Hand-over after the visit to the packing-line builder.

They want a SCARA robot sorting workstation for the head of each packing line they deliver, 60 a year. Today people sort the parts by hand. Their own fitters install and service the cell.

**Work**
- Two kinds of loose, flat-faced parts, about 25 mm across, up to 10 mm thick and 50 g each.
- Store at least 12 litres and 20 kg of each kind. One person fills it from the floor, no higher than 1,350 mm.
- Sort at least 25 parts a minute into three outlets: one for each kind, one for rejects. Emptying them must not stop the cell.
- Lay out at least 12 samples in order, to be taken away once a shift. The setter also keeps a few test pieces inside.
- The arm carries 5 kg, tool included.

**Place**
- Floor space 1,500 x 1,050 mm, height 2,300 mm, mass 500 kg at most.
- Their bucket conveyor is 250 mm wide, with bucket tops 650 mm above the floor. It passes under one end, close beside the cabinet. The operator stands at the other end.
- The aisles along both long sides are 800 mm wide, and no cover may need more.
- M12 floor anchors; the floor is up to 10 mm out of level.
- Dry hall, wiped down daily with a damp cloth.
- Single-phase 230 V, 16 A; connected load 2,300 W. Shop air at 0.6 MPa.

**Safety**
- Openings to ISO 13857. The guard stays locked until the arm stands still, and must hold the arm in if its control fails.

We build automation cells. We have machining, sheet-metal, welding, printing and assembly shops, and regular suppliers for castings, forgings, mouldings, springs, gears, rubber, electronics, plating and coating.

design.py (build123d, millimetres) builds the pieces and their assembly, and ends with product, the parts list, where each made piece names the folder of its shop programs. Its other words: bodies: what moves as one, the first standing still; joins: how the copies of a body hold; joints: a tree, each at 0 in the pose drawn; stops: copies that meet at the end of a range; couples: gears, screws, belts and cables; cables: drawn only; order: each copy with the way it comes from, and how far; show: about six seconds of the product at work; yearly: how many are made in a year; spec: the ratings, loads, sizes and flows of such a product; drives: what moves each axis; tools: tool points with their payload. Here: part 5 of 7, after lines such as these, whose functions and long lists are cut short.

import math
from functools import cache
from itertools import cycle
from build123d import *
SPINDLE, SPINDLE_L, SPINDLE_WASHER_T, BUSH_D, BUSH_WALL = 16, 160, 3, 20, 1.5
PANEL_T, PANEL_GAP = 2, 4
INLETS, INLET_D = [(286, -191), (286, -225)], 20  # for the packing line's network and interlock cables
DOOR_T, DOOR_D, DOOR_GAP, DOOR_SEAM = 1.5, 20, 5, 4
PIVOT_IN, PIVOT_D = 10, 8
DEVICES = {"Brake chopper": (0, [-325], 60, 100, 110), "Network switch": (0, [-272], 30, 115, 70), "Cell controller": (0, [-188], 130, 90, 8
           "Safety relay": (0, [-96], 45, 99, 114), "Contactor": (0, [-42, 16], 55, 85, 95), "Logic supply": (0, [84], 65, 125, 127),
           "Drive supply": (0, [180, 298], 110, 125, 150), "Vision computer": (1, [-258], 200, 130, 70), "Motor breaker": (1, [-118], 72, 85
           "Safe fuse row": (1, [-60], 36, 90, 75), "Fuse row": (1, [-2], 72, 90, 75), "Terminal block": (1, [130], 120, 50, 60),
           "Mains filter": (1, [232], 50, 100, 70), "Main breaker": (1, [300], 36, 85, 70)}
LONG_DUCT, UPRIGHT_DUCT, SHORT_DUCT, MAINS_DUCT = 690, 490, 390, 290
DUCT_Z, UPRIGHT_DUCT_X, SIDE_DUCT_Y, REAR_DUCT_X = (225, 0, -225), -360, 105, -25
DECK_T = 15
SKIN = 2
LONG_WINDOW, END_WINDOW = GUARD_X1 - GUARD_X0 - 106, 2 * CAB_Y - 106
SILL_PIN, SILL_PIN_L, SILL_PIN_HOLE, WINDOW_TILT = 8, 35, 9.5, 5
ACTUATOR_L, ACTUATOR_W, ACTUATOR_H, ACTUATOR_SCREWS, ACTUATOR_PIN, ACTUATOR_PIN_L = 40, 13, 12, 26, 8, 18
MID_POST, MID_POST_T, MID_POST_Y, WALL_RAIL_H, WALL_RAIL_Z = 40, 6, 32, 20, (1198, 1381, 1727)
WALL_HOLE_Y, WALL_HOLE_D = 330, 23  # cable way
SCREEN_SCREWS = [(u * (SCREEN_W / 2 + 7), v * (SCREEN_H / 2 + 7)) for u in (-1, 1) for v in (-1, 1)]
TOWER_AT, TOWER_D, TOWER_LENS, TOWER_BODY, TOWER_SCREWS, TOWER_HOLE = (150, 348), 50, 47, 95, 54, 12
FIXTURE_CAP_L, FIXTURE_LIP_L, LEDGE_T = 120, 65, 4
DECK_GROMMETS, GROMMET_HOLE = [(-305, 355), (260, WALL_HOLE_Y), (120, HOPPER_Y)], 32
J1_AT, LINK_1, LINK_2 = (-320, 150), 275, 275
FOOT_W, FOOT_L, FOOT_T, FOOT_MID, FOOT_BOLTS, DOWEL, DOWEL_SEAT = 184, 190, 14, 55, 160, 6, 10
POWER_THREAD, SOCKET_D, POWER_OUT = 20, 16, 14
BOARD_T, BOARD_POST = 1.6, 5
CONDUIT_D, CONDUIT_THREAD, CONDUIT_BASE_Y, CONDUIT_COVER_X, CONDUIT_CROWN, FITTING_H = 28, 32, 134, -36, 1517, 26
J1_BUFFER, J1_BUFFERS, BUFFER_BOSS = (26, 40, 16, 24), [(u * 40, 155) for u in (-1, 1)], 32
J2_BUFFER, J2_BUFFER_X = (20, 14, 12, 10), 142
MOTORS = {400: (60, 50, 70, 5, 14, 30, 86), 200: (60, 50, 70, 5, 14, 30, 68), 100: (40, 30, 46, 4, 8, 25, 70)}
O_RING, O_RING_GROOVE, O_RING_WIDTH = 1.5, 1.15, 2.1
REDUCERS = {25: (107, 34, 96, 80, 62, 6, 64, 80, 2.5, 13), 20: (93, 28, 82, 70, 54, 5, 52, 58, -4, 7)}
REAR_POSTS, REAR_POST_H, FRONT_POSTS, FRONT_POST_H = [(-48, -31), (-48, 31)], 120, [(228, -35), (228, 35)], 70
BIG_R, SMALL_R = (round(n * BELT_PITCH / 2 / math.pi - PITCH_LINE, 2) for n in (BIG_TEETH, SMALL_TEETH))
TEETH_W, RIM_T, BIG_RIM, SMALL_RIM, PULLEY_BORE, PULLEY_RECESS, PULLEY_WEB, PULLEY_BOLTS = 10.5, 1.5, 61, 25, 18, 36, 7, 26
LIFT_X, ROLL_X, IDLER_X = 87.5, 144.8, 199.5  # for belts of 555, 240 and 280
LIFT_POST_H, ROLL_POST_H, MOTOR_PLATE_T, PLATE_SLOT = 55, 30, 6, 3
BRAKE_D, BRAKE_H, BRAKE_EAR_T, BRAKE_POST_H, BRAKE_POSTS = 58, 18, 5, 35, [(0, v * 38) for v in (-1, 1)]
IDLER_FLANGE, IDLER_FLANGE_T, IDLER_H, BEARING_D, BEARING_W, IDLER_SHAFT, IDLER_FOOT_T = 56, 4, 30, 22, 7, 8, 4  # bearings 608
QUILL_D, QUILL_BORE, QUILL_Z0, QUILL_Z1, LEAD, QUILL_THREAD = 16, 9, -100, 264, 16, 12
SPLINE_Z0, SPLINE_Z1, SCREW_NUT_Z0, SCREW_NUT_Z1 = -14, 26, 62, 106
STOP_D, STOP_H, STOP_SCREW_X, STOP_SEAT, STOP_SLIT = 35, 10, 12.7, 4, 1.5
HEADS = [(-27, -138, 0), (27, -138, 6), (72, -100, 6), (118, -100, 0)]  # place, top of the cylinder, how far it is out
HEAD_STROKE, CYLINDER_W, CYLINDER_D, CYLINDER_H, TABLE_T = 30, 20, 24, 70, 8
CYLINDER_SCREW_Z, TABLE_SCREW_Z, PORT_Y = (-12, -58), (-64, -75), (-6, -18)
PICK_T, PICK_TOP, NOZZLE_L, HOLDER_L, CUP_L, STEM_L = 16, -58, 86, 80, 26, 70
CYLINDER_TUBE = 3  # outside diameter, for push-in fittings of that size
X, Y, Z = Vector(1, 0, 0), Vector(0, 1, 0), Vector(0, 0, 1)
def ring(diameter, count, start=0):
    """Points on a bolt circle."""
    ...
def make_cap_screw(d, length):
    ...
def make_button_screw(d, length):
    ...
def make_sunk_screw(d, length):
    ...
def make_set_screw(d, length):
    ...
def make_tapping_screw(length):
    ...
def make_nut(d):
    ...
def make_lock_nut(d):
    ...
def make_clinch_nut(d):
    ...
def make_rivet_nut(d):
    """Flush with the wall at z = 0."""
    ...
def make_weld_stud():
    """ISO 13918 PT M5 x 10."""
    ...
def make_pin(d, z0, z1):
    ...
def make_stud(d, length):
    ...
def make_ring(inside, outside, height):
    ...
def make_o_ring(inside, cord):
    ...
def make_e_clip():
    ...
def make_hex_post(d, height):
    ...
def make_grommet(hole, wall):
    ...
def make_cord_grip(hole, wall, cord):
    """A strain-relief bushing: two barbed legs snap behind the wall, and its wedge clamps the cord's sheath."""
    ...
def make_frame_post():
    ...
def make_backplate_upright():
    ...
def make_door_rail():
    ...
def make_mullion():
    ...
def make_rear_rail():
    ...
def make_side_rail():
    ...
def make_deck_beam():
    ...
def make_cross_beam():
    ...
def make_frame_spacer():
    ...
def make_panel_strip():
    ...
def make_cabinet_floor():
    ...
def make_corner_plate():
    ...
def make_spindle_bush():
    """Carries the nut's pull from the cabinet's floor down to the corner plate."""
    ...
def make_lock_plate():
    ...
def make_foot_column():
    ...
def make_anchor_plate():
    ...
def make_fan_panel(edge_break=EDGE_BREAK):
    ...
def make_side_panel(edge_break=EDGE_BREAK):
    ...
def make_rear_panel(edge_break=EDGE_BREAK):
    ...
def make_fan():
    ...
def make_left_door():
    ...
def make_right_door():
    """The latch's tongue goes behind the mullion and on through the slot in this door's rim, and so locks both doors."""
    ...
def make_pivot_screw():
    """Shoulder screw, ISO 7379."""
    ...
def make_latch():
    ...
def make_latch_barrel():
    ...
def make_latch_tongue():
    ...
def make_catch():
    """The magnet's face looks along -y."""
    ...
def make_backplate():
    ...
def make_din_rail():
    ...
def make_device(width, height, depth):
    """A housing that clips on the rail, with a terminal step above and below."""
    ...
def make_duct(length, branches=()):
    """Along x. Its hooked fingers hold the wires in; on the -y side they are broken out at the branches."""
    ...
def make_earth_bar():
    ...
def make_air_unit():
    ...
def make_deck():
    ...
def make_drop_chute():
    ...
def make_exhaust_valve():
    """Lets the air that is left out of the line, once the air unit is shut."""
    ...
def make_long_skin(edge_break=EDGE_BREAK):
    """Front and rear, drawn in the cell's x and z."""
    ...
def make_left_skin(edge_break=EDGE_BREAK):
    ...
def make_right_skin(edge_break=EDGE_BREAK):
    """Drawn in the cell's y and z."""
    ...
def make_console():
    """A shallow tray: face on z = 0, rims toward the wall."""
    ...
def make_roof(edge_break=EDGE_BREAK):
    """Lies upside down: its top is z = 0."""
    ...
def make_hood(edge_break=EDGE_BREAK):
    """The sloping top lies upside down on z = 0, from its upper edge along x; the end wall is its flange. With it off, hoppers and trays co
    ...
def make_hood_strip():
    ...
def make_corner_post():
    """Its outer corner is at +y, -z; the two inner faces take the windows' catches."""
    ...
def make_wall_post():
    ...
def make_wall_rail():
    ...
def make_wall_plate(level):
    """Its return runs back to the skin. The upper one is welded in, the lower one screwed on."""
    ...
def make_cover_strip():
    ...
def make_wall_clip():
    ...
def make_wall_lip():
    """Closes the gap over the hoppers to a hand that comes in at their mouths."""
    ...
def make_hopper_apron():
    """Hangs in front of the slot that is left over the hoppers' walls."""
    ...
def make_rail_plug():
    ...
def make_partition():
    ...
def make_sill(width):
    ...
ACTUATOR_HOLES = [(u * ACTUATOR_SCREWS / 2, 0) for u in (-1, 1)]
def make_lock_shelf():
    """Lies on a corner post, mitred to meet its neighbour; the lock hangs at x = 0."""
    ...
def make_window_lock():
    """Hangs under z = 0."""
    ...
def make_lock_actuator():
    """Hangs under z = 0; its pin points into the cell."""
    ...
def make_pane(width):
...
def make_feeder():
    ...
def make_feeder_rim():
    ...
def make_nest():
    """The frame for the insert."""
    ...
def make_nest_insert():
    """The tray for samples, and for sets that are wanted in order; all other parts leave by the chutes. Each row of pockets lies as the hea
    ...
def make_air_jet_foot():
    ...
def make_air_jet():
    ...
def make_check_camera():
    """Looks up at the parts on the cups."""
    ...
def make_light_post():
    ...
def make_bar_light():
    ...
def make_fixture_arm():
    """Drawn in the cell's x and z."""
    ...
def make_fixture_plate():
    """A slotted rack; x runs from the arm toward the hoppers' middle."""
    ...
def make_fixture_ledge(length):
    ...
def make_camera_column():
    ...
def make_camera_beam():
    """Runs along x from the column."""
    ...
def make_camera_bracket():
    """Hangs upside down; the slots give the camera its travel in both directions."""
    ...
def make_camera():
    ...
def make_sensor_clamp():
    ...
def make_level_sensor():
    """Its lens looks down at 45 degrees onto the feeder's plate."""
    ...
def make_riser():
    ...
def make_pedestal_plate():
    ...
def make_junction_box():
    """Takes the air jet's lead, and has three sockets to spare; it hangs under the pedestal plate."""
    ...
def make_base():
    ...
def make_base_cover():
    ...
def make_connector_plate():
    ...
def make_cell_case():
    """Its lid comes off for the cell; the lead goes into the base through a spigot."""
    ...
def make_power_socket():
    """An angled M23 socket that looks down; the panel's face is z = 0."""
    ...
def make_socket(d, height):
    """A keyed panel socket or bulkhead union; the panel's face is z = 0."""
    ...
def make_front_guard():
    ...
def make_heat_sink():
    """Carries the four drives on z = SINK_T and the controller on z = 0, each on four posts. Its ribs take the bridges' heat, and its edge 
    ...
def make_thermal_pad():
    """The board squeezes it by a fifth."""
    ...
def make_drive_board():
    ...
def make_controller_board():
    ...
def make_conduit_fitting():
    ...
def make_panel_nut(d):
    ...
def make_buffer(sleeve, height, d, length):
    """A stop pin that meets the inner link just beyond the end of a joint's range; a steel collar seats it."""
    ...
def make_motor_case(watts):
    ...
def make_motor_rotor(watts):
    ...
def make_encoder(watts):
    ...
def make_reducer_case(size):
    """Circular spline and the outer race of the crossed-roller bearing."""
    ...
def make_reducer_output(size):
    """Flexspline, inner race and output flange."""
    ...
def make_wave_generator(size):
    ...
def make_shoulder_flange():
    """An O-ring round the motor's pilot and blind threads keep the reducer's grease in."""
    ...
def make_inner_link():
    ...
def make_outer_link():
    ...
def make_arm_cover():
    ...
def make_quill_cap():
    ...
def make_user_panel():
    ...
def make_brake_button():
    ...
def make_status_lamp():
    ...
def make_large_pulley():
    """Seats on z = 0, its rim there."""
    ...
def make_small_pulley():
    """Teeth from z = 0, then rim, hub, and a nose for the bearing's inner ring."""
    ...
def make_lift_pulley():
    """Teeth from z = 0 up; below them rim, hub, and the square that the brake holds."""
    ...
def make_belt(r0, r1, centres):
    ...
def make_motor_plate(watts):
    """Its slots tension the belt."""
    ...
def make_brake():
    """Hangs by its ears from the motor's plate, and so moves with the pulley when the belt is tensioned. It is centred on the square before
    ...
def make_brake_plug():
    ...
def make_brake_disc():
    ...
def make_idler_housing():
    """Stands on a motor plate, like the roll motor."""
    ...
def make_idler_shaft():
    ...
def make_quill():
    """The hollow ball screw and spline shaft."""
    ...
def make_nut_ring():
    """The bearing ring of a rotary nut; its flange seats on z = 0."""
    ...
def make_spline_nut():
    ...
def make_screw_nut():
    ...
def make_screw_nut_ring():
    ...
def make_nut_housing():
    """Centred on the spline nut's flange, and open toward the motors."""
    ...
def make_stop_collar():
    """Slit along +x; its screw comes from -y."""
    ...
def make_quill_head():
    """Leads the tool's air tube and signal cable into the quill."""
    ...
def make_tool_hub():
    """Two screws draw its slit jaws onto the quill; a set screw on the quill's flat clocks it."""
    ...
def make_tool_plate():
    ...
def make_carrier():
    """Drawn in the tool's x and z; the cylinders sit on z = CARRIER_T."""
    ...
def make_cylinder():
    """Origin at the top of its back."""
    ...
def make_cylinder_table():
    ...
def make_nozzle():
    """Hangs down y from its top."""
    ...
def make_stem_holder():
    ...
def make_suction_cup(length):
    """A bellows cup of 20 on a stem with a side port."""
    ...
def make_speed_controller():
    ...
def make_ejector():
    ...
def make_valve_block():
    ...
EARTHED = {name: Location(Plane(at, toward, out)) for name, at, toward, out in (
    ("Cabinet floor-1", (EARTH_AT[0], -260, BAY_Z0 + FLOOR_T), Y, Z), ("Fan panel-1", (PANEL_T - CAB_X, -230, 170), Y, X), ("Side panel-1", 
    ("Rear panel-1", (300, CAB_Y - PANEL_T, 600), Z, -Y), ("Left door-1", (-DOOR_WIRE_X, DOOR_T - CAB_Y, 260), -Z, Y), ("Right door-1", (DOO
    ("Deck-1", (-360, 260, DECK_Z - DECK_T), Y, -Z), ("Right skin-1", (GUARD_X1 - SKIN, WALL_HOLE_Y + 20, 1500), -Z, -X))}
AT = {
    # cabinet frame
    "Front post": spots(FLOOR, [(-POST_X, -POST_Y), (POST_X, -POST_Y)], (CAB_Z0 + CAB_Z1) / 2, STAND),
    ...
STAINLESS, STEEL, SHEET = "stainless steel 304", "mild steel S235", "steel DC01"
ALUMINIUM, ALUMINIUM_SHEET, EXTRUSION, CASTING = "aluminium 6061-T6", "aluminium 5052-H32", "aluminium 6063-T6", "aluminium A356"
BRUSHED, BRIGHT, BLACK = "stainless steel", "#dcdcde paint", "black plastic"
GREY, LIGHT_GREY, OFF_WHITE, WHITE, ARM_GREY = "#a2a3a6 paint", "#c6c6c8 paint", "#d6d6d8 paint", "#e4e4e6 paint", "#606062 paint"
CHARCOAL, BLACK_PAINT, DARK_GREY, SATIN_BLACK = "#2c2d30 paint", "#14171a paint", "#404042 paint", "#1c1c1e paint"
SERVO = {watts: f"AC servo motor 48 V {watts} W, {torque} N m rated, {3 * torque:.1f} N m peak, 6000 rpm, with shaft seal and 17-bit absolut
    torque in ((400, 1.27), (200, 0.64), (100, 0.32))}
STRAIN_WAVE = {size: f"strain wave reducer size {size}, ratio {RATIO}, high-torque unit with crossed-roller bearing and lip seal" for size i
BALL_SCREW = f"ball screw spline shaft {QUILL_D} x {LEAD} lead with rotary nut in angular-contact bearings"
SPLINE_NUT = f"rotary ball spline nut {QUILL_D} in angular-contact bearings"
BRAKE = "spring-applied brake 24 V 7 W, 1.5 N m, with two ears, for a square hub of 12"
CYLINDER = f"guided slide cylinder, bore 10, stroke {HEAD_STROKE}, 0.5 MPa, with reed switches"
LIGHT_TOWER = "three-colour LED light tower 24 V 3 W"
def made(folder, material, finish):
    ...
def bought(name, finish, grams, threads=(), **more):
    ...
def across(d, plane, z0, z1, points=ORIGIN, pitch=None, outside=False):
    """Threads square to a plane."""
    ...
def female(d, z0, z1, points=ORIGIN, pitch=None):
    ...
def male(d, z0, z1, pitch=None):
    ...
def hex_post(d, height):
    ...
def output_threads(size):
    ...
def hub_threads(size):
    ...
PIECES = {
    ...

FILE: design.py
    "Camera screw": {"bought": "ISO4762 M3x8"},
    "Long skin": made("long_skin", SHEET, GREY),
    "Left skin": made("left_skin", SHEET, LIGHT_GREY),
    "Right skin": made("right_skin", SHEET, LIGHT_GREY),
    "Roof": made("roof", SHEET, LIGHT_GREY),
    "Hood": made("hood", SHEET, GREY),
    "Hood strip": made("hood_strip", STEEL, GREY),
    "Hood screw": {"bought": "ISO7380 M5x8"},
    "Corner post": made("corner_post", STEEL, LIGHT_GREY),
    "Wall post": made("wall_post", STEEL, LIGHT_GREY),
    "Wall post bolt": {"bought": "ISO7380 M6x12"},
    "Wall rail": made("wall_rail", STEEL, LIGHT_GREY),
    "Wall rail bolt": {"bought": "ISO7380 M6x50"},
    "Rail grommet": bought("sleeve grommet for a hole of 23", "black rubber", 6, material="rubber"),
    "Rail plug": bought("flush ribbed plug for box section 40 x 20 x 2", "light grey plastic", 4, material="PE"),
    "Lower wall plate": made("lower_wall_plate", SHEET, OFF_WHITE),
    "Upper wall plate": made("upper_wall_plate", SHEET, OFF_WHITE),
    "Cover strip": made("cover_strip", STEEL, LIGHT_GREY),
    "Wall plate screw": {"bought": "ISO7380 M3x6"},
    "Wall clip": bought("self-adhesive mount for a cable tie", BLACK, 1.5, material="PA6"),
    "Wall lip": made("wall_lip", SHEET, LIGHT_GREY),
    "Hopper apron": made("hopper_apron", SHEET, BLACK_PAINT),
    "Partition": made("partition", SHEET, BLACK_PAINT),
    "Wall nut": {"bought": "CLINCH M4"},
    "Wall bolt nut": {"bought": "CLINCH M6"},
    "Console": made("console", SHEET, LIGHT_GREY),
    "Console nut": {"bought": "CLINCH M4"},
    "Roof nut": {"bought": "CLINCH M4"},
    "Long sill": made("long_sill", STEEL, LIGHT_GREY),
    "End sill": made("end_sill", STEEL, LIGHT_GREY),
    "Sill screw": {"bought": "ISO4762 M6x25"},
    "Sill pin": {"bought": "ISO2338 8x35"},
    "Roof screw": {"bought": "ISO7380 M5x12"},
    "Sight pane": made("sight_pane", "PC", "clear"),
    "Sight frame": made("sight_frame", ALUMINIUM, SATIN_BLACK),
    "Sight screw": {"bought": "ISO7380 M4x14"},
    "Window catch": bought("magnet catch 20 N", "steel", 30),
    "Upper window catch": bought("magnet catch 20 N", BLACK, 30),
    "Catch screw": {"bought": "ISO7380 M4x20"},
    "Lock shelf": made("lock_shelf", STEEL, LIGHT_GREY),
    "Window switch": bought("RFID safety switch 24 V 6 W with guard lock, PL e, spring-locked, holds 3000 N", BLACK, 260),
    "Window switch screw, thread lock": {"bought": "ISO4762 M5x30"},
    "Long pane": made("long_pane", "PC", "clear"),
    "End pane": made("end_pane", "PC", "clear"),
    "Long window bar": made("long_window_bar", EXTRUSION, "#eeeeee paint"),
    "End window bar": made("end_window_bar", EXTRUSION, "#eeeeee paint"),
    "Window stile": made("window_stile", STEEL, LIGHT_GREY),
    "Stile foot": made("stile_foot", STEEL, LIGHT_GREY),
    "Stile lug": made("stile_lug", STEEL, LIGHT_GREY),
    "Stile screw, thread lock": {"bought": "ISO10642 M5x10"},
    "Lock actuator": bought("coded RFID actuator with locking pin, paired with its switch", BLACK, 30, female(4, 0, -ACTUATOR_H, ACTUATOR_HOLES)),
    "Actuator screw, thread lock": {"bought": "ISO10642 M4x12"},
    "Window handle": bought("square bar handle with two feet, 320 centres", "aluminium", 120, material="aluminium"),
    "Handle screw": {"bought": "ISO7380 M5x16"},
    "Operator plate": made("operator_plate", ALUMINIUM, "aluminium"),
    "Operator plate screw": {"bought": "ISO7380 M4x8"},
    "Touch panel": bought("7 inch touch panel, PoE 48 V 8 W", BLACK, 600, female(3, 0, 6, SCREEN_SCREWS)),
    "Touch panel screw": {"bought": "ISO7380 M3x8"},
    "Emergency stop button": bought("emergency stop button 22 mm, twist to release", "red plastic", 45, male(22, 0, -12, pitch=1)),
    "Push button": bought("push button 22 mm for start and reset", "green plastic", 25, male(22, 0, -12, pitch=1)),
    "Button nut": bought("panel nut M22 x 1", BLACK, 3, female(22, 0, 5, pitch=1)),
    "Contact block": bought("clip-on switch block 24 V 3 A with two contacts, for a button of 22", "grey plastic", 30),
    "Roof grommet": bought("grommet for a hole of 12", "black rubber", 1, material="rubber"),
    "Tower stem": bought(LIGHT_TOWER, "aluminium", 200),
    "Green lens": bought(LIGHT_TOWER, "#4cb82c plastic", 40),
    "Yellow lens": bought(LIGHT_TOWER, "#e6d82a plastic", 40),
    "Red lens": bought(LIGHT_TOWER, "#e01a12 plastic", 40),
    "Tower screw": {"bought": "ISO7380 M4x8"},
    "Riser": made("riser", ALUMINIUM, SATIN_BLACK),
    "Pedestal plate": made("pedestal_plate", ALUMINIUM, "aluminium"),
    "Junction box": bought("sensor junction box 24 V, four M8 sockets", "light grey plastic", 90),
    "Junction screw": {"bought": "ISO4762 M4x40"},
    "Foot dowel": {"bought": "ISO2338 6x20"},
    "Foot bolt": {"bought": "ISO4762 M8x80"},
    "Base": made("base", CASTING, WHITE),
    "Base cover": made("base_cover", ALUMINIUM_SHEET, WHITE),
    "Base cover screw": {"bought": "ISO7380 M4x8"},
    "Front guard": made("front_guard", "PA12", "#38383c paint"),
    "Connector plate": made("connector_plate", ALUMINIUM_SHEET, ARM_GREY),
    "Connector plate screw": {"bought": "ISO7380 M4x8"},
    "Base socket": bought("angled M23 power socket, six poles of 30 A, 630 V, M20", "chrome", 110, male(POWER_THREAD, 0, -10, pitch=1.5)),
    "Power socket nut": bought("panel nut M20 x 1.5", "chrome", 6, female(POWER_THREAD, 0, 5, pitch=1.5)),
    "Logic socket": bought("M12 panel socket, A-coded, four poles, 60 V 4 A, M16", "chrome", 18, male(SOCKET_D, 0, -10, pitch=1)),
    "Network socket": bought("M12 panel socket, D-coded, screened, for Ethernet, M16", "chrome", 18, male(SOCKET_D, 0, -10, pitch=1)),
    "Socket nut": bought("panel nut M16 x 1", "chrome", 3, female(16, 0, 3, pitch=1)),
    "Air union": bought("bulkhead union for 4 mm tube, M10", "chrome", 8, male(10, 0, -10, pitch=1)),
    "Tool socket": bought("keyed M8 panel socket, 30 V 2 A, eight pins, M10", "chrome", 8, male(10, 0, -10, pitch=1)),
    "Union nut": bought("panel nut M10 x 1", "chrome", 2, female(10, 0, 3, pitch=1)),
    "Backup cell": bought("lithium pack of two ER18505, 3.6 V 8 Ah, not rechargeable, fused, in a case with lid and lead", BLACK, 80),
    "Cell case screw": {"bought": "ISO7380 M4x12"},
    "Cell case nut": {"bought": "ISO10511 M4"},
    "Heat sink": made("heat_sink", ALUMINIUM, "aluminium"),
    "Heat sink screw": {"bought": "ISO4762 M5x14"},
    "Board post": hex_post(3, BOARD_POST),
    "Thermal pad": bought("self-adhesive thermal gap pad 50 x 20 x 1.25, 3 W/m K, insulating", "grey rubber", 3, material="silicone"),
    "Drive board": made("drive_board", "FR4", "green"),
    "Controller board": made("controller_board", "FR4", "green"),
    "Board screw": {"bought": "ISO4762 M3x5"},
    "Conduit fitting": bought("swivel fitting M32 x 1.5 for conduit of 28", "#4a4a4c plastic", 30, male(CONDUIT_THREAD, 0, -18, pitch=1.5), material="PA6"),
    "Conduit nut": bought("lock nut M32 x 1.5", BLACK, 4, female(CONDUIT_THREAD, 0, 5, pitch=1.5), material="PA6"),
    "Shoulder buffer": bought("stop pin 26 x 40, M16, 10.9, with urethane sleeve", "black rubber", 120, male(J1_BUFFER[2], 0, -J1_BUFFER[3]), material="steel"),
    "Shoulder flange": made("shoulder_flange", ALUMINIUM, DARK_GREY),
    "Shoulder motor": bought(SERVO[400], "dark grey paint", 900),
    "Shoulder encoder": bought(SERVO[400], BLACK, 80),
    "Shoulder rotor": bought(SERVO[400], "steel", 320),
    "Motor seal": {"bought": "ORING 50x1.5", "material": "rubber NBR"},
    "Shoulder motor screw, thread lock": {"bought": "ISO4762 M5x14"},
    "Shoulder reducer": bought(STRAIN_WAVE[25], "blackened steel", 880, material="steel"),
    "Shoulder flexspline": bought(STRAIN_WAVE[25], "steel", 480, output_threads(25), material="steel"),
    "Shoulder wave generator": bought(STRAIN_WAVE[25], "steel", 140, hub_threads(25), material="steel"),
    "Shoulder set screw, thread lock": {"bought": "ISO4026 M5x8"},
    "Shoulder seal": {"bought": "ORING 80x1.5", "material": "rubber NBR"},
    "Shoulder case screw, thread lock": {"bought": "ISO4762 M5x55"},
    "Inner link": made("inner_link", CASTING, ARM_GREY),
    "Shoulder output screw, thread lock": {"bought": "ISO4762 M6x16"},
    "Outer link": made("outer_link", CASTING, ARM_GREY),
    "Elbow motor": bought(SERVO[200], "dark grey paint", 580),
    "Elbow encoder": bought(SERVO[200], BLACK, 80),
    "Elbow rotor": bought(SERVO[200], "steel", 200),
    "Elbow motor screw, thread lock": {"bought": "ISO4762 M5x12"},
    "Elbow reducer": bought(STRAIN_WAVE[20], "blackened steel", 560, material="steel"),
    "Elbow flexspline": bought(STRAIN_WAVE[20], "steel", 330, output_threads(20), material="steel"),
    "Elbow wave generator": bought(STRAIN_WAVE[20], "steel", 90, hub_threads(20), material="steel"),
    "Elbow set screw, thread lock": {"bought": "ISO4026 M5x8"},
    "Elbow seal": {"bought": "ORING 58x1.5", "material": "rubber NBR"},
    "Elbow case screw, thread lock": {"bought": "ISO4762 M5x35"},
    "Elbow output screw, thread lock": {"bought": "ISO4762 M5x16"},
    "Elbow buffer": bought("stop pin 20 x 14, M12, 10.9, with urethane sleeve", "black rubber", 25, male(J2_BUFFER[2], 0, -J2_BUFFER[3]), material="steel"),
    "Lift brake": bought(BRAKE, "blackened steel", 230),
    "Brake disc": bought(BRAKE, "brown plastic", 12),
    "Brake plug": bought("latching plug and socket 24 V 5 A, four poles, in a self-adhesive holder", BLACK, 4),
    "Brake post": hex_post(5, BRAKE_POST_H),
    "Brake screw, thread lock": {"bought": "ISO4762 M5x12"},
    "Lift post": hex_post(4, LIFT_POST_H),
    "Roll post": hex_post(4, ROLL_POST_H),
    "Lift motor plate": made("lift_motor_plate", ALUMINIUM, "aluminium"),
    "Roll motor plate": made("roll_motor_plate", ALUMINIUM, "aluminium"),
    "Motor plate screw, thread lock": {"bought": "ISO4762 M4x12"},
    "Lift motor": bought(SERVO[200], "dark grey paint", 580),
    "Lift encoder": bought(SERVO[200], BLACK, 80),
    "Lift rotor": bought(SERVO[200], "steel", 200),
    "Lift motor screw, thread lock": {"bought": "ISO4762 M5x12"},
    "Lift pulley": made("lift_pulley", ALUMINIUM, "aluminium"),
    "Lift set screw, thread lock": {"bought": "ISO4026 M5x8"},
    "Roll motor": bought(SERVO[100], "dark grey paint", 290),
    "Roll encoder": bought(SERVO[100], BLACK, 40),
    "Roll rotor": bought(SERVO[100], "steel", 90),
    "Roll motor screw, thread lock": {"bought": "ISO4762 M4x12"},
    "Small pulley": made("small_pulley", ALUMINIUM, "aluminium"),
    "Pulley set screw, thread lock": {"bought": "ISO4026 M4x5"},
    "Large pulley": made("large_pulley", ALUMINIUM, "aluminium"),
    "Pulley screw, thread lock": {"bought": "ISO4762 M3x10"},
    "Idler shaft": made("idler_shaft", "steel C45", "steel"),
    "Idler housing": made("idler_housing", ALUMINIUM, "aluminium"),
    "Idler screw, thread lock": {"bought": "ISO4762 M4x10"},
    "Bearing outer ring": {"bought": "BEARING 608"},
    "Bearing inner ring": {"bought": "BEARING 608"},
    "Idler clip": {"bought": "DIN6799 7"},
    "Lift belt": bought("toothed belt HTD 555-5M-9", "black rubber", 19, material="rubber"),
    "Roll belt": bought("toothed belt HTD 240-5M-9", "black rubber", 8, material="rubber"),
    "Spline belt": bought("toothed belt HTD 280-5M-9", "black rubber", 10, material="rubber"),
    "Spline nut ring": bought(SPLINE_NUT, "steel", 150, material="steel"),
    "Spline nut": bought(SPLINE_NUT, "steel", 180, female(3, SPLINE_Z1, SPLINE_Z1 - 8, ring(PULLEY_BOLTS, 4, 45)), material="steel"),
    "Screw nut ring": bought(BALL_SCREW, "steel", 170, material="steel"),
    "Screw nut": bought(BALL_SCREW, "steel", 210, female(3, SCREW_NUT_Z0, SCREW_NUT_Z0 + 8, ring(PULLEY_BOLTS, 4, 45)), material="steel"),
    "Ring screw, thread lock": {"bought": "ISO4762 M4x12"},
    "Nut housing": made("nut_housing", ALUMINIUM, "aluminium"),
    "Housing screw, thread lock": {"bought": "ISO4762 M5x70"},
    "Quill": bought(BALL_SCREW, "chrome", 370, female(QUILL_THREAD, QUILL_Z1, QUILL_Z1 - QUILL_THREAD - 2, pitch=1), material="steel"),
    "Stop collar": bought("slit clamp collar 16 x 35 x 10, for M4", "chrome", 55, across(4, Plane.XZ, -STOP_SLIT / 2, -10, [(STOP_SCREW_X, STOP_H / 2)]), material="steel"),
    "Collar screw": {"bought": "ISO4762 M4x12"},
    "Quill head": bought("long swivel elbow for tube and cable, M12 x 1", "chrome", 45, male(QUILL_THREAD, 0, -QUILL_THREAD, pitch=1)),
    "Rear cover post": hex_post(4, REAR_POST_H),
    "Front cover post": hex_post(4, FRONT_POST_H),
    "Arm cover": made("arm_cover", "PA12", "#f2f2f2 paint"),
    "Cover screw": {"bought": "ISO4762 M4x12"},
    "Quill cap": made("quill_cap", ALUMINIUM, "aluminium"),
    "User panel": made("user_panel", ALUMINIUM_SHEET, DARK_GREY),
    "User panel screw": {"bought": "TAPPING 2.9x9.5"},
    "Brake button": bought("push button 24 V 1 A, two poles, that releases the brake, M7", "chrome", 4, male(7, 0, -6, pitch=0.75)),
    "Brake button nut": bought("panel nut M7 x 0.75", "chrome", 1, female(7, 0, 3, pitch=0.75)),
    "Status lamp": bought("LED status lamp 24 V 0.5 W, M16", "#3a3a40 plastic", 8, male(16, 0, -12, pitch=1)),
    "Tool hub": made("tool_hub", ALUMINIUM, "aluminium"),
    "Hub clamp screw, thread lock": {"bought": "ISO4762 M5x30"},
    "Hub set screw, thread lock": {"bought": "ISO4026 M5x8"},
    "Tool plate": made("tool_plate", ALUMINIUM, "aluminium"),
    "Hub screw, thread lock": {"bought": "ISO4762 M4x16"},
    "Carrier": made("carrier", ALUMINIUM, "aluminium"),
    "Carrier screw, thread lock": {"bought": "ISO4762 M4x20"},
    "Head cylinder": bought(CYLINDER, BRIGHT, 85, across(4, Plane.XZ, 0, 5.5, [(0, z) for z in CYLINDER_SCREW_Z]) + female(5, 0, -5, [(0, y) for y in PORT_Y]), material="aluminium"),
    "Head table": bought(CYLINDER, BRIGHT, 40, across(4, Plane.XZ, CYLINDER_D + TABLE_T, CYLINDER_D + TABLE_T - 6.5, [(0, z) for z in TABLE_SCREW_Z]), material="aluminium"),
    "Cylinder screw, thread lock": {"bought": "ISO10642 M4x12"},
    "Speed controller": bought(f"speed controller M5 for {CYLINDER_TUBE} mm tube", "#5f9a2e plastic", 5, male(5, 0, -4)),
    "Nozzle": made("nozzle", ALUMINIUM, "aluminium"),
    "Stem holder": made("stem_holder", ALUMINIUM, DARK_GREY),
    "Head screw, thread lock": {"bought": "ISO4762 M4x20"},
    "Suction cup": bought("bellows suction cup 20 mm with side port, M5", "black rubber", 10, male(5, 0, 6)),
    "Stem suction cup": bought("bellows suction cup 20 mm on a sprung stem with side port, M5", "black rubber", 24, male(5, 0, 6)),
    "Ejector": bought("twin vacuum ejector -85 kPa, each side with its supply, blow-off and check valves and vacuum switch 24 V", "light grey plastic", 90),
    "Ejector screw": {"bought": "ISO4762 M3x35"},
    "Valve block": bought("block of eight 3/2 solenoid valves 24 V 0.35 W, with a CAN node for 8 more outputs and 12 inputs", "light grey plastic", 170),
    "Valve block screw": {"bought": "ISO4762 M4x16"},
}

if __name__ == "__main__":
    assembly = Compound(children=[
        *[place * make_frame_post() for place in AT["Front post"]],  # Front post
        *[place * make_frame_post() for place in AT["Rear post"]],  # Rear post
        *[place * make_door_rail() for place in AT["Door rail"]],  # Door rail
        *[place * make_mullion() for place in AT["Mullion"]],  # Mullion
        *[place * make_rear_rail() for place in AT["Rear rail"]],  # Rear rail
        *[place * make_side_rail() for place in AT["Side rail"]],  # Side rail
        *[place * make_backplate_upright() for place in AT["Backplate upright"]],  # Backplate upright
        *[place * make_frame_spacer() for place in AT["Frame spacer"]],  # Frame spacer
        *[place * make_deck_beam() for place in AT["Deck beam"]],  # Deck beam
        *[place * make_cross_beam() for place in AT["Cross beam"]],  # Cross beam
        *[place * make_panel_strip() for place in AT["Panel strip"]],  # Panel strip
        *[place * make_cabinet_floor() for place in AT["Cabinet floor"]],  # Cabinet floor
        *[place * make_corner_plate() for place in AT["Corner plate"]],  # Corner plate
        *[place * make_spindle_bush() for place in AT["Spindle bush"]],  # Spindle bush
        *[place * make_rivet_nut(6) for place in AT["Rivet nut M6"]],  # Rivet nut M6
        *[place * make_rivet_nut(4) for place in AT["Rivet nut M4"]],  # Rivet nut M4
        *[place * make_lock_plate() for place in AT["Lock plate"]],  # Lock plate
        *[place * make_foot_column() for place in AT["Foot column"]],  # Foot column
        *[place * make_anchor_plate() for place in AT["Anchor plate"]],  # Anchor plate
        *[place * make_pin(SPINDLE, -SPINDLE_L, 0) for place in AT["Levelling spindle"]],  # Levelling spindle
        *[place * make_ring(17, 30, SPINDLE_WASHER_T) for place in AT["Spindle washer"]],  # Spindle washer
        *[place * make_nut(SPINDLE) for place in AT["Spindle nut"]],  # Spindle nut
        *[place * make_fan_panel() for place in AT["Fan panel"]],  # Fan panel
        *[place * make_side_panel() for place in AT["Side panel"]],  # Side panel
        *[place * make_isolator_handle() for place in AT["Isolator handle"]],  # Isolator handle
        *[place * make_contact_block(50, 60, 62) for place in AT["Isolator"]],  # Isolator
        *[place * make_rear_panel() for place in AT["Rear panel"]],  # Rear panel
        *[place * make_button_screw(4, 8) for place in AT["Panel screw"]],  # Panel screw
        *[place * make_fan() for place in AT["Cabinet fan"]],  # Cabinet fan
        *[place * make_stud(4, 35) for place in AT["Fan stud"]],  # Fan stud
        *[place * make_lock_nut(4) for place in AT["Fan nut"]],  # Fan nut
        *[place * make_cord_grip(INLET_D, PANEL_T, 9) for place in AT["Cord grip"]],  # Cord grip
        *[place * make_grommet(INLET_D, PANEL_T) for place in AT["Inlet grommet"]],  # Inlet grommet
        *[place * make_left_door() for place in AT["Left door"]],  # Left door
        *[place * make_right_door() for place in AT["Right door"]],  # Right door
        *[place * make_pivot_screw() for place in AT["Pivot screw, thread lock"]],  # Pivot screw, thread lock
        *[place * make_ring(PIVOT_D + 0.2, 14, DOOR_GAP) for place in AT["Pivot washer"]],  # Pivot washer
        *[place * make_latch() for place in AT["Door latch"]],  # Door latch
        *[place * make_latch_barrel() for place in AT["Latch barrel"]],  # Latch barrel
        *[place * make_latch_tongue() for place in AT["Latch tongue"]],  # Latch tongue
        *[place * make_button_screw(5, 8) for place in AT["Tongue screw, thread lock"]],  # Tongue screw, thread lock
        *[place * make_button_screw(4, 8) for place in AT["Latch screw, thread lock"]],  # Latch screw, thread lock
        *[place * make_catch() for place in AT["Door catch"]],  # Door catch
        *[place * make_button_screw(4, 20) for place in AT["Door catch screw"]],  # Door catch screw
        *[place * make_backplate() for place in AT["Backplate"]],  # Backplate
        *[place * make_button_screw(6, 12) for place in AT["Backplate screw"]],  # Backplate screw
        *[place * make_clinch_nut(4) for place in AT["Backplate nut"]],  # Backplate nut
        *[place * make_din_rail() for place in AT["Mounting rail"]],  # Mounting rail
        *[place * make_button_screw(4, 6) for place in AT["Rail screw"]],  # Rail screw
        *[place * make_duct(LONG_DUCT) for place in AT["Long duct"]],  # Long duct
        *[place * make_duct(SHORT_DUCT) for place in AT["Short duct"]],  # Short duct
        *[place * make_duct(MAINS_DUCT) for place in AT["Mains duct"]],  # Mains duct
        *[place * make_duct(UPRIGHT_DUCT, DUCT_Z[:2]) for place in AT["Upright duct"]],  # Upright duct
        *[place * make_duct(UPRIGHT_DUCT) for place in AT["Rear duct"]],  # Rear duct
        *[place * make_button_screw(4, 8) for place in AT["Duct screw"]],  # Duct screw
        *[place * make_wall_clip() for place in AT["Tie mount"]],  # Tie mount
        *[place * make_device(*DEVICES["Drive supply"][2:]) for place in AT["Drive supply"]],  # Drive supply
        *[place * make_device(*DEVICES["Logic supply"][2:]) for place in AT["Logic supply"]],  # Logic supply
        *[place * make_device(*DEVICES["Safety relay"][2:]) for place in AT["Safety relay"]],  # Safety relay
        *[place * make_device(*DEVICES["Cell controller"][2:]) for place in AT["Cell controller"]],  # Cell controller
        *[place * make_device(*DEVICES["Network switch"][2:]) for place in AT["Network switch"]],  # Network switch
        *[place * make_device(*DEVICES["Main breaker"][2:]) for place in AT["Main breaker"]],  # Main breaker
        *[place * make_device(*DEVICES["Mains filter"][2:]) for place in AT["Mains filter"]],  # Mains filter
        *[place * make_device(*DEVICES["Terminal block"][2:]) for place in AT["Terminal block"]],  # Terminal block
        *[place * make_device(*DEVICES["Vision computer"][2:]) for place in AT["Vision computer"]],  # Vision computer
        *[place * make_device(*DEVICES["Fuse row"][2:]) for place in AT["Fuse row"]],  # Fuse row
        *[place * make_device(*DEVICES["Safe fuse row"][2:]) for place in AT["Safe fuse row"]],  # Safe fuse row
        *[place * make_device(*DEVICES["Motor breaker"][2:]) for place in AT["Motor breaker"]],  # Motor breaker
        *[place * make_device(*DEVICES["Brake chopper"][2:]) for place in AT["Brake chopper"]],  # Brake chopper
        *[place * make_device(*DEVICES["Contactor"][2:]) for place in AT["Contactor"]],  # Contactor
        *[place * make_air_unit() for place in AT["Air unit"]],  # Air unit
        *[place * make_button_screw(4, 8) for place in AT["Air unit screw"]],  # Air unit screw
        *[place * make_clinch_nut(4) for place in AT["Air unit nut"]],  # Air unit nut
        *[place * make_earth_bar() for place in AT["Earth bar"]],  # Earth bar
        *[place * make_button_screw(4, 16) for place in AT["Earth screw"]],  # Earth screw
        *[place * make_weld_stud() for place in AT["Earth stud"]],  # Earth stud
        *[place * make_ring(5.3, 10, 1) for place in AT["Earth lug"]],  # Earth lug
        *[place * make_lock_nut(5) for place in AT["Earth nut"]],  # Earth nut
        *[place * make_deck() for place in AT["Deck"]],  # Deck
        *[place * make_drop_chute() for place in AT["Drop chute"]],  # Drop chute
        *[place * make_sunk_screw(6, 25) for place in AT["Deck screw"]],  # Deck screw
        *[place * make_grommet(GROMMET_HOLE, DECK_T) for place in AT["Deck grommet"]],  # Deck grommet
        *[place * make_exhaust_valve() for place in AT["Exhaust valve"]],  # Exhaust valve
        *[place * make_feeder() for place in AT["Feeder"]],  # Feeder
        *[place * make_feeder_rim() for place in AT["Feeder rim"]],  # Feeder rim
        *[place * make_cap_screw(6, 16) for place in AT["Feeder screw, thread lock"]],  # Feeder screw, thread lock
        *[place * make_vibrator() for place in AT["Vibrator"]],  # Vibrator
        *[place * make_cap_screw(6, 20) for place in AT["Vibrator screw, thread lock"]],  # Vibrator screw, thread lock
        *[place * make_feed_tray() for place in AT["Feed tray"]],  # Feed tray
        *[place * make_tray_backing() for place in AT["Tray backing"]],  # Tray backing
        *[place * make_button_screw(6, 25) for place in AT["Tray screw, thread lock"]],  # Tray screw, thread lock
        *[place * make_feed_gate() for place in AT["Feed gate"]],  # Feed gate
        *[place * make_button_screw(5, 12) for place in AT["Gate bolt"]],  # Gate bolt
        *[place * make_lock_nut(5) for place in AT["Gate nut"]],  # Gate nut
        *[place * make_hopper_cheek() for place in AT["Hopper cheek"]],  # Hopper cheek
        *[place * make_cap_screw(6, 16) for place in AT["Stand screw"]],  # Stand screw
        *[place * make_hopper_bin() for place in AT["Hopper bin"]],  # Hopper bin
        *[place * make_hopper_back() for place in AT["Hopper back"]],  # Hopper back
        *[place * make_funnel_plate() for place in AT["Funnel plate"]],  # Funnel plate
        *[place * make_button_screw(5, 12) for place in AT["Hopper bolt, thread lock"]],  # Hopper bolt, thread lock
        *[place * make_nut(5) for place in AT["Hopper nut"]],  # Hopper nut
        *[place * make_nest() for place in AT["Nest"]],  # Nest
        *[place * make_sunk_screw(6, 25) for place in AT["Nest screw"]],  # Nest screw

        *[place * make_nest_insert() for place in AT["Nest insert"]],  # Nest insert
        *[place * make_air_jet_foot() for place in AT["Air jet foot"]],  # Air jet foot
        *[place * make_air_jet() for place in AT["Air jet"]],  # Air jet
        *[place * make_check_camera() for place in AT["Check camera"]],  # Check camera
        *[place * make_cap_screw(5, 16) for place in AT["Sensor foot screw"]],  # Sensor foot screw
        *[place * make_light_post() for place in AT["Light post"]],  # Light post
        *[place * make_bar_light() for place in AT["Bar light"]],  # Bar light
        *[place * make_button_screw(5, 16) for place in AT["Light screw"]],  # Light screw
        *[place * make_cap_screw(5, 25) for place in AT["Post screw"]],  # Post screw
        *[place * make_fixture_arm() for place in AT["Fixture arm"]],  # Fixture arm
        *[place * make_fixture_plate() for place in AT["Fixture plate"]],  # Fixture plate
        *[place * make_cap_screw(4, 16) for place in AT["Fixture screw"]],  # Fixture screw
        *[place * make_fixture_ledge(FIXTURE_CAP_L) for place in AT["Fixture cap"]],  # Fixture cap
        *[place * make_fixture_ledge(FIXTURE_LIP_L) for place in AT["Fixture lip"]],  # Fixture lip
        *[place * make_button_screw(4, 10) for place in AT["Ledge screw"]],  # Ledge screw
        *[place * make_camera_column() for place in AT["Camera column"]],  # Camera column
        *[place * make_sensor_clamp() for place in AT["Sensor clamp"]],  # Sensor clamp
        *[place * make_set_screw(8, 20) for place in AT["Clamp screw"]],  # Clamp screw
        *[place * make_level_sensor() for place in AT["Level sensor"]],  # Level sensor
        *[place * make_cap_screw(4, 20) for place in AT["Level sensor screw"]],  # Level sensor screw
        *[place * make_camera_beam() for place in AT["Camera beam"]],  # Camera beam
        *[place * make_sunk_screw(5, 50) for place in AT["Beam screw"]],  # Beam screw
        *[place * make_camera_bracket() for place in AT["Camera bracket"]],  # Camera bracket
        *[place * make_cap_screw(5, 12) for place in AT["Bracket screw"]],  # Bracket screw
        *[place * make_camera() for place in AT["Camera"]],  # Camera
        *[place * make_cap_screw(3, 8) for place in AT["Camera screw"]],  # Camera screw
        *[place * make_long_skin() for place in AT["Long skin"]],  # Long skin
        *[place * make_left_skin() for place in AT["Left skin"]],  # Left skin
        *[place * make_right_skin() for place in AT["Right skin"]],  # Right skin
        *[place * make_roof() for place in AT["Roof"]],  # Roof
        *[place * make_hood() for place in AT["Hood"]],  # Hood
        *[place * make_hood_strip() for place in AT["Hood strip"]],  # Hood strip
        *[place * make_button_screw(5, 8) for place in AT["Hood screw"]],  # Hood screw
        *[place * make_corner_post() for place in AT["Corner post"]],  # Corner post
        *[place * make_wall_post() for place in AT["Wall post"]],  # Wall post
        *[place * make_button_screw(6, 12) for place in AT["Wall post bolt"]],  # Wall post bolt
        *[place * make_wall_rail() for place in AT["Wall rail"]],  # Wall rail
        *[place * make_button_screw(6, 50) for place in AT["Wall rail bolt"]],  # Wall rail bolt
        *[place * make_grommet(WALL_HOLE_D, WALL_RAIL_H) for place in AT["Rail grommet"]],  # Rail grommet
        *[place * make_rail_plug() for place in AT["Rail plug"]],  # Rail plug
        *[place * make_wall_plate(0) for place in AT["Lower wall plate"]],  # Lower wall plate
        *[place * make_wall_plate(1) for place in AT["Upper wall plate"]],  # Upper wall plate
        *[place * make_cover_strip() for place in AT["Cover strip"]],  # Cover strip
        *[place * make_button_screw(3, 6) for place in AT["Wall plate screw"]],  # Wall plate screw
        *[place * make_wall_clip() for place in AT["Wall clip"]],  # Wall clip
        *[place * make_wall_lip() for place in AT["Wall lip"]],  # Wall lip
        *[place * make_hopper_apron() for place in AT["Hopper apron"]],  # Hopper apron
        *[place * make_partition() for place in AT["Partition"]],  # Partition
        *[place * make_clinch_nut(4) for place in AT["Wall nut"]],  # Wall nut
        *[place * make_clinch_nut(6) for place in AT["Wall bolt nut"]],  # Wall bolt nut
        *[place * make_console() for place in AT["Console"]],  # Console
        *[place * make_clinch_nut(4) for place in AT["Console nut"]],  # Console nut
        *[place * make_clinch_nut(4) for place in AT["Roof nut"]],  # Roof nut
        *[place * make_sill(LONG_WINDOW) for place in AT["Long sill"]],  # Long sill
        *[place * make_sill(END_WINDOW) for place in AT["End sill"]],  # End sill
        *[place * make_cap_screw(6, 25) for place in AT["Sill screw"]],  # Sill screw
        *[place * make_pin(SILL_PIN, 0, SILL_PIN_L) for place in AT["Sill pin"]],  # Sill pin
        *[place * make_button_screw(5, 12) for place in AT["Roof screw"]],  # Roof screw
        *[place * make_sight_pane() for place in AT["Sight pane"]],  # Sight pane
        *[place * make_sight_frame() for place in AT["Sight frame"]],  # Sight frame
        *[place * make_button_screw(4, 14) for place in AT["Sight screw"]],  # Sight screw
        *[place * make_catch() for place in AT["Window catch"]],  # Window catch
        *[place * make_catch() for place in AT["Upper window catch"]],  # Upper window catch
        *[place * make_button_screw(4, 20) for place in AT["Catch screw"]],  # Catch screw
        *[place * make_lock_shelf() for place in AT["Lock shelf"]],  # Lock shelf
        *[place * make_window_lock() for place in AT["Window switch"]],  # Window switch
        *[place * make_cap_screw(5, 30) for place in AT["Window switch screw, thread lock"]],  # Window switch screw, thread lock
        *[place * make_pane(LONG_WINDOW) for place in AT["Long pane"]],  # Long pane
        *[place * make_pane(END_WINDOW) for place in AT["End pane"]],  # End pane
        *[place * make_window_bar(LONG_WINDOW) for place in AT["Long window bar"]],  # Long window bar
        *[place * make_window_bar(END_WINDOW) for place in AT["End window bar"]],  # End window bar
        *[place * make_window_stile() for place in AT["Window stile"]],  # Window stile
        *[place * make_stile_foot() for place in AT["Stile foot"]],  # Stile foot
        *[place * make_stile_lug() for place in AT["Stile lug"]],  # Stile lug
        *[place * make_sunk_screw(5, 10) for place in AT["Stile screw, thread lock"]],  # Stile screw, thread lock
        *[place * make_lock_actuator() for place in AT["Lock actuator"]],  # Lock actuator
        *[place * make_sunk_screw(4, 12) for place in AT["Actuator screw, thread lock"]],  # Actuator screw, thread lock
        *[place * make_handle() for place in AT["Window handle"]],  # Window handle
        *[place * make_button_screw(5, 16) for place in AT["Handle screw"]],  # Handle screw
        *[place * make_operator_plate() for place in AT["Operator plate"]],  # Operator plate
        *[place * make_button_screw(4, 8) for place in AT["Operator plate screw"]],  # Operator plate screw
        *[place * make_touch_panel() for place in AT["Touch panel"]],  # Touch panel
        *[place * make_button_screw(3, 8) for place in AT["Touch panel screw"]],  # Touch panel screw
        *[place * make_button(40, 32) for place in AT["Emergency stop button"]],  # Emergency stop button
        *[place * make_button(24, 17) for place in AT["Push button"]],  # Push button
        *[place * make_panel_nut(22) for place in AT["Button nut"]],  # Button nut
        *[place * make_contact_block(30, 42, 52) for place in AT["Contact block"]],  # Contact block
        *[place * make_grommet(TOWER_HOLE, SKIN) for place in AT["Roof grommet"]],  # Roof grommet
        *[place * make_tower_stem() for place in AT["Tower stem"]],  # Tower stem
        *[place * make_tower_lens() for place in AT["Green lens"]],  # Green lens
        *[place * make_tower_lens() for place in AT["Yellow lens"]],  # Yellow lens
        *[place * make_tower_lens() for place in AT["Red lens"]],  # Red lens
        *[place * make_button_screw(4, 8) for place in AT["Tower screw"]],  # Tower screw
        *[place * make_riser() for place in AT["Riser"]],  # Riser
        *[place * make_pedestal_plate() for place in AT["Pedestal plate"]],  # Pedestal plate
        *[place * make_junction_box() for place in AT["Junction box"]],  # Junction box
        *[place * make_cap_screw(4, 40) for place in AT["Junction screw"]],  # Junction screw
        *[place * make_pin(DOWEL, 0, 20) for place in AT["Foot dowel"]],  # Foot dowel
        *[place * make_cap_screw(8, 80) for place in AT["Foot bolt"]],  # Foot bolt
        *[place * make_base() for place in AT["Base"]],  # Base
        *[place * make_base_cover() for place in AT["Base cover"]],  # Base cover
        *[place * make_button_screw(4, 8) for place in AT["Base cover screw"]],  # Base cover screw
        *[place * make_front_guard() for place in AT["Front guard"]],  # Front guard
        *[place * make_connector_plate() for place in AT["Connector plate"]],  # Connector plate
        *[place * make_button_screw(4, 8) for place in AT["Connector plate screw"]],  # Connector plate screw
        *[place * make_power_socket() for place in AT["Base socket"]],  # Base socket
        *[place * make_panel_nut(POWER_THREAD) for place in AT["Power socket nut"]],  # Power socket nut
        *[place * make_socket(SOCKET_D, 12) for place in AT["Logic socket"]],  # Logic socket
        *[place * make_socket(SOCKET_D, 12) for place in AT["Network socket"]],  # Network socket
        *[place * make_panel_nut(16) for place in AT["Socket nut"]],  # Socket nut
        *[place * make_socket(10, 8) for place in AT["Air union"]],  # Air union
        *[place * make_socket(10, 8) for place in AT["Tool socket"]],  # Tool socket
        *[place * make_panel_nut(10) for place in AT["Union nut"]],  # Union nut
        *[place * make_cell_case() for place in AT["Backup cell"]],  # Backup cell
        *[place * make_button_screw(4, 12) for place in AT["Cell case screw"]],  # Cell case screw
        *[place * make_lock_nut(4) for place in AT["Cell case nut"]],  # Cell case nut
        *[place * make_heat_sink() for place in AT["Heat sink"]],  # Heat sink
        *[place * make_cap_screw(5, 14) for place in AT["Heat sink screw"]],  # Heat sink screw
        *[place * make_hex_post(3, BOARD_POST) for place in AT["Board post"]],  # Board post
        *[place * make_thermal_pad() for place in AT["Thermal pad"]],  # Thermal pad
        *[place * make_drive_board() for place in AT["Drive board"]],  # Drive board
        *[place * make_controller_board() for place in AT["Controller board"]],  # Controller board
        *[place * make_cap_screw(3, 5) for place in AT["Board screw"]],  # Board screw
        *[place * make_conduit_fitting() for place in AT["Conduit fitting"]],  # Conduit fitting
        *[place * make_panel_nut(CONDUIT_THREAD) for place in AT["Conduit nut"]],  # Conduit nut
        *[place * make_buffer(*J1_BUFFER) for place in AT["Shoulder buffer"]],  # Shoulder buffer
        *[place * make_shoulder_flange() for place in AT["Shoulder flange"]],  # Shoulder flange
        *[place * make_motor_case(400) for place in AT["Shoulder motor"]],  # Shoulder motor
        *[place * make_encoder(400) for place in AT["Shoulder encoder"]],  # Shoulder encoder
        *[place * make_motor_rotor(400) for place in AT["Shoulder rotor"]],  # Shoulder rotor
        *[place * make_o_ring(MOTORS[400][1], O_RING) for place in AT["Motor seal"]],  # Motor seal
        *[place * make_cap_screw(5, 14) for place in AT["Shoulder motor screw, thread lock"]],  # Shoulder motor screw, thread lock
        *[place * make_reducer_case(25) for place in AT["Shoulder reducer"]],  # Shoulder reducer
        *[place * make_reducer_output(25) for place in AT["Shoulder flexspline"]],  # Shoulder flexspline
        *[place * make_wave_generator(25) for place in AT["Shoulder wave generator"]],  # Shoulder wave generator
        *[place * make_set_screw(5, 8) for place in AT["Shoulder set screw, thread lock"]],  # Shoulder set screw, thread lock
        *[place * make_o_ring(REDUCERS[25][7], O_RING) for place in AT["Shoulder seal"]],  # Shoulder seal
        *[place * make_cap_screw(5, 55) for place in AT["Shoulder case screw, thread lock"]],  # Shoulder case screw, thread lock
        *[place * make_inner_link() for place in AT["Inner link"]],  # Inner link
        *[place * make_cap_screw(6, 16) for place in AT["Shoulder output screw, thread lock"]],  # Shoulder output screw, thread lock
        *[place * make_outer_link() for place in AT["Outer link"]],  # Outer link
        *[place * make_motor_case(200) for place in AT["Elbow motor"]],  # Elbow motor
        *[place * make_encoder(200) for place in AT["Elbow encoder"]],  # Elbow encoder
        *[place * make_motor_rotor(200) for place in AT["Elbow rotor"]],  # Elbow rotor
        *[place * make_cap_screw(5, 12) for place in AT["Elbow motor screw, thread lock"]],  # Elbow motor screw, thread lock
        *[place * make_reducer_case(20) for place in AT["Elbow reducer"]],  # Elbow reducer
        *[place * make_reducer_output(20) for place in AT["Elbow flexspline"]],  # Elbow flexspline
        *[place * make_wave_generator(20) for place in AT["Elbow wave generator"]],  # Elbow wave generator
        *[place * make_set_screw(5, 8) for place in AT["Elbow set screw, thread lock"]],  # Elbow set screw, thread lock
        *[place * make_o_ring(REDUCERS[20][7], O_RING) for place in AT["Elbow seal"]],  # Elbow seal
        *[place * make_cap_screw(5, 35) for place in AT["Elbow case screw, thread lock"]],  # Elbow case screw, thread lock
        *[place * make_cap_screw(5, 16) for place in AT["Elbow output screw, thread lock"]],  # Elbow output screw, thread lock
        *[place * make_buffer(*J2_BUFFER) for place in AT["Elbow buffer"]],  # Elbow buffer
        *[place * make_brake() for place in AT["Lift brake"]],  # Lift brake
        *[place * make_brake_disc() for place in AT["Brake disc"]],  # Brake disc
        *[place * make_brake_plug() for place in AT["Brake plug"]],  # Brake plug
        *[place * make_hex_post(5, BRAKE_POST_H) for place in AT["Brake post"]],  # Brake post
        *[place * make_cap_screw(5, 12) for place in AT["Brake screw, thread lock"]],  # Brake screw, thread lock
        *[place * make_hex_post(4, LIFT_POST_H) for place in AT["Lift post"]],  # Lift post
        *[place * make_hex_post(4, ROLL_POST_H) for place in AT["Roll post"]],  # Roll post
        *[place * make_motor_plate(200) for place in AT["Lift motor plate"]],  # Lift motor plate
        *[place * make_motor_plate(100) for place in AT["Roll motor plate"]],  # Roll motor plate
        *[place * make_cap_screw(4, 12) for place in AT["Motor plate screw, thread lock"]],  # Motor plate screw, thread lock
        *[place * make_motor_case(200) for place in AT["Lift motor"]],  # Lift motor
        *[place * make_encoder(200) for place in AT["Lift encoder"]],  # Lift encoder
        *[place * make_motor_rotor(200) for place in AT["Lift rotor"]],  # Lift rotor
        *[place * make_cap_screw(5, 12) for place in AT["Lift motor screw, thread lock"]],  # Lift motor screw, thread lock
        *[place * make_lift_pulley() for place in AT["Lift pulley"]],  # Lift pulley
        *[place * make_set_screw(5, 8) for place in AT["Lift set screw, thread lock"]],  # Lift set screw, thread lock
        *[place * make_motor_case(100) for place in AT["Roll motor"]],  # Roll motor
        *[place * make_encoder(100) for place in AT["Roll encoder"]],  # Roll encoder
        *[place * make_motor_rotor(100) for place in AT["Roll rotor"]],  # Roll rotor
        *[place * make_cap_screw(4, 12) for place in AT["Roll motor screw, thread lock"]],  # Roll motor screw, thread lock
        *[place * make_small_pulley() for place in AT["Small pulley"]],  # Small pulley
        *[place * make_set_screw(4, 5) for place in AT["Pulley set screw, thread lock"]],  # Pulley set screw, thread lock
        *[place * make_large_pulley() for place in AT["Large pulley"]],  # Large pulley
        *[place * make_cap_screw(3, 10) for place in AT["Pulley screw, thread lock"]],  # Pulley screw, thread lock
        *[place * make_idler_shaft() for place in AT["Idler shaft"]],  # Idler shaft
        *[place * make_idler_housing() for place in AT["Idler housing"]],  # Idler housing
        *[place * make_cap_screw(4, 10) for place in AT["Idler screw, thread lock"]],  # Idler screw, thread lock
        *[place * make_ring(12.6, BEARING_D, BEARING_W) for place in AT["Bearing outer ring"]],  # Bearing outer ring
        *[place * make_ring(IDLER_SHAFT, 12.5, BEARING_W) for place in AT["Bearing inner ring"]],  # Bearing inner ring
        *[place * make_e_clip() for place in AT["Idler clip"]],  # Idler clip
        *[place * make_belt(BIG_R, BIG_R, LINK_2 - LIFT_X) for place in AT["Lift belt"]],  # Lift belt
        *[place * make_belt(SMALL_R, BIG_R, IDLER_X - ROLL_X) for place in AT["Roll belt"]],  # Roll belt
        *[place * make_belt(SMALL_R, BIG_R, LINK_2 - IDLER_X) for place in AT["Spline belt"]],  # Spline belt
        *[place * make_nut_ring() for place in AT["Spline nut ring"]],  # Spline nut ring
        *[place * make_spline_nut() for place in AT["Spline nut"]],  # Spline nut
        *[place * make_screw_nut_ring() for place in AT["Screw nut ring"]],  # Screw nut ring
        *[place * make_screw_nut() for place in AT["Screw nut"]],  # Screw nut
        *[place * make_cap_screw(4, 12) for place in AT["Ring screw, thread lock"]],  # Ring screw, thread lock
        *[place * make_nut_housing() for place in AT["Nut housing"]],  # Nut housing
        *[place * make_cap_screw(5, 70) for place in AT["Housing screw, thread lock"]],  # Housing screw, thread lock
        *[place * make_quill() for place in AT["Quill"]],  # Quill
        *[place * make_stop_collar() for place in AT["Stop collar"]],  # Stop collar
        *[place * make_cap_screw(4, 12) for place in AT["Collar screw"]],  # Collar screw
        *[place * make_quill_head() for place in AT["Quill head"]],  # Quill head
        *[place * make_hex_post(4, REAR_POST_H) for place in AT["Rear cover post"]],  # Rear cover post
        *[place * make_hex_post(4, FRONT_POST_H) for place in AT["Front cover post"]],  # Front cover post
        *[place * make_arm_cover() for place in AT["Arm cover"]],  # Arm cover
        *[place * make_cap_screw(4, 12) for place in AT["Cover screw"]],  # Cover screw
        *[place * make_quill_cap() for place in AT["Quill cap"]],  # Quill cap
        *[place * make_user_panel() for place in AT["User panel"]],  # User panel
        *[place * make_tapping_screw(9.5) for place in AT["User panel screw"]],  # User panel screw
        *[place * make_brake_button() for place in AT["Brake button"]],  # Brake button
        *[place * make_panel_nut(7) for place in AT["Brake button nut"]],  # Brake button nut
        *[place * make_status_lamp() for place in AT["Status lamp"]],  # Status lamp
        *[place * make_tool_hub() for place in AT["Tool hub"]],  # Tool hub
        *[place * make_cap_screw(5, 30) for place in AT["Hub clamp screw, thread lock"]],  # Hub clamp screw, thread lock
        *[place * make_set_screw(5, 8) for place in AT["Hub set screw, thread lock"]],  # Hub set screw, thread lock
        *[place * make_tool_plate() for place in AT["Tool plate"]],  # Tool plate
        *[place * make_cap_screw(4, 16) for place in AT["Hub screw, thread lock"]],  # Hub screw, thread lock
        *[place * make_carrier() for place in AT["Carrier"]],  # Carrier
        *[place * make_cap_screw(4, 20) for place in AT["Carrier screw, thread lock"]],  # Carrier screw, thread lock
        *[place * make_cylinder() for place in AT["Head cylinder"]],  # Head cylinder
        *[place * make_cylinder_table() for place in AT["Head table"]],  # Head table
        *[place * make_sunk_screw(4, 12) for place in AT["Cylinder screw, thread lock"]],  # Cylinder screw, thread lock
        *[place * make_speed_controller() for place in AT["Speed controller"]],  # Speed controller
        *[place * make_nozzle() for place in AT["Nozzle"]],  # Nozzle
        *[place * make_stem_holder() for place in AT["Stem holder"]],  # Stem holder
        *[place * make_cap_screw(4, 20) for place in AT["Head screw, thread lock"]],  # Head screw, thread lock
        *[place * make_suction_cup(CUP_L) for place in AT["Suction cup"]],  # Suction cup
        *[place * make_suction_cup(STEM_L) for place in AT["Stem suction cup"]],  # Stem suction cup
        *[place * make_ejector() for place in AT["Ejector"]],  # Ejector
        *[place * make_cap_screw(3, 35) for place in AT["Ejector screw"]],  # Ejector screw
        *[place * make_valve_block() for place in AT["Valve block"]],  # Valve block
        *[place * make_cap_screw(4, 16) for place in AT["Valve block screw"]],  # Valve block screw
    ])

# ================================================================ bodies and joins
UP, DOWN, LEFT, RIGHT, FRONT, REAR = [0, 0, 1], [0, 0, -1], [-1, 0, 0], [1, 0, 0], [0, -1, 0], [0, 1, 0]
HEAD_NAMES = [f"head {k + 1}" for k in range(len(HEADS))]


def copies(name, *numbers):
    return [f"{name}-{k}" for k in numbers or range(1, len(AT[name]) + 1)]


def every(*names):
    return [copy for name in names for copy in copies(name)]


def xyz(vector):
    return [round(v, 5) + 0 for v in vector]


def point(place, *at):
    return xyz((place * Pos(*at or (0, 0, 0))).position)


def heading(place, local=Z):
    return xyz((place * Pos(*local)).position - place.position)


def joined(how, first, second):
    return [[a, b, how] for a in first for b in second]


def paired(how, first, second):
    return [[a, b, how] for a, b in zip(first, second)]


def earth_point(copy):
    return [f"Earth {part}-{list(EARTHED).index(copy) + 1}" for part in ("stud", "lug", "nut")]


PICKERS = copies("Nozzle") + copies("Stem holder")
CUPS = every("Suction cup", "Stem suction cup")
BODIES = {
    "frame": copies("Front post"),
    "left door": every("Left door", "Door latch", "Latch screw, thread lock") + earth_point("Left door-1"),
    "right door": every("Right door") + earth_point("Right door-1"),
    "latch": every("Latch barrel", "Latch tongue", "Tongue screw, thread lock"),
    "shoulder rotor": every("Shoulder rotor", "Shoulder wave generator", "Shoulder set screw, thread lock"),
    "inner link": every("Inner link", "Shoulder flexspline", "Shoulder output screw, thread lock", "Elbow flexspline", "Elbow output screw, thread lock"),
    "outer link": every("Outer link", "Elbow motor", "Elbow encoder", "Elbow motor screw, thread lock", "Elbow reducer", "Elbow seal", "Elbow case screw, thread lock", "Elbow buffer",
        "Lift brake", "Brake plug", "Brake post", "Brake screw, thread lock",
                        "Lift post", "Roll post", "Lift motor plate", "Roll motor plate", "Motor plate screw, thread lock", "Lift motor", "Lift encoder",
                        "Lift motor screw, thread lock", "Roll motor", "Roll encoder",
                        "Roll motor screw, thread lock", "Idler housing", "Idler screw, thread lock", "Bearing outer ring", "Lift belt", "Roll belt", "Spline belt", "Spline nut ring",
                        "Screw nut ring", "Ring screw, thread lock",
                        "Nut housing", "Housing screw, thread lock", "Rear cover post", "Front cover post", "Arm cover", "Cover screw", "Quill cap", "User panel", "User panel screw",
                        "Brake button",
                        "Brake button nut", "Status lamp", "Tool socket")
    + copies("Motor seal", 2) + copies("Conduit fitting", 2) + copies("Conduit nut", 2) + copies("Socket nut", 3) + copies("Air union", 2) + copies("Union nut", 2, 3),
    "elbow rotor": every("Elbow rotor", "Elbow wave generator", "Elbow set screw, thread lock"),
    "lift rotor": every("Lift rotor", "Lift pulley", "Lift set screw, thread lock", "Brake disc"),
    "screw nut": every("Screw nut") + copies("Large pulley", 3) + copies("Pulley screw, thread lock", 9, 10, 11, 12),
    "roll rotor": every("Roll rotor") + copies("Small pulley", 1) + copies("Pulley set screw, thread lock", 1, 2),
    "idler": every("Idler shaft", "Bearing inner ring", "Idler clip") + copies("Large pulley", 1) + copies("Pulley screw, thread lock", 1, 2, 3, 4) + copies("Small pulley",
        2) + copies("Pulley set screw, thread lock", 3, 4),
    "spline nut": every("Spline nut") + copies("Large pulley", 2) + copies("Pulley screw, thread lock", 5, 6, 7, 8),
    "quill": every("Quill", "Stop collar", "Collar screw", "Quill head", "Tool hub", "Hub clamp screw, thread lock", "Hub set screw, thread lock", "Tool plate",
        "Hub screw, thread lock", "Carrier", "Carrier screw, thread lock", "Head cylinder", "Cylinder screw, thread lock",
                   "Speed controller", "Ejector", "Ejector screw", "Valve block", "Valve block screw"),
    **{name: copies("Head table", k + 1) + copies("Head screw, thread lock", 2 * k + 1, 2 * k + 2) + [PICKERS[k], CUPS[k]] for k, name in enumerate(HEAD_NAMES)},
}
PANES = every("Long pane", "End pane")
WINDOW_BARS = every("Long window bar", "End window bar")
POSTS = ["Front post-1", "Rear post-1", "Front post-2", "Rear post-2"]
SWITCHGEAR = [every(*[name for name, (on, *_) in DEVICES.items() if on == rail]) for rail in (0, 1)]
CATCH_POSTS = copies("Corner post", 3, 4, 1, 2, 2, 3)  # at the two ends of each window
JOINS = [
    *joined("weld", copies("Door rail"), copies("Front post")), *joined("weld", copies("Rear rail"), copies("Rear post")),
    *joined("weld", copies("Mullion"), copies("Door rail")), *paired("weld", copies("Earth stud"), EARTHED), *paired("weld", copies("Backplate upright") * 2, copies("Side rail")),
    *joined("press", copies("Air unit nut"), ["Side panel-1"]), *paired("glue", copies("Tie mount"), ["Cabinet floor-1"] * 4 + ["Fan panel-1"] * 2),
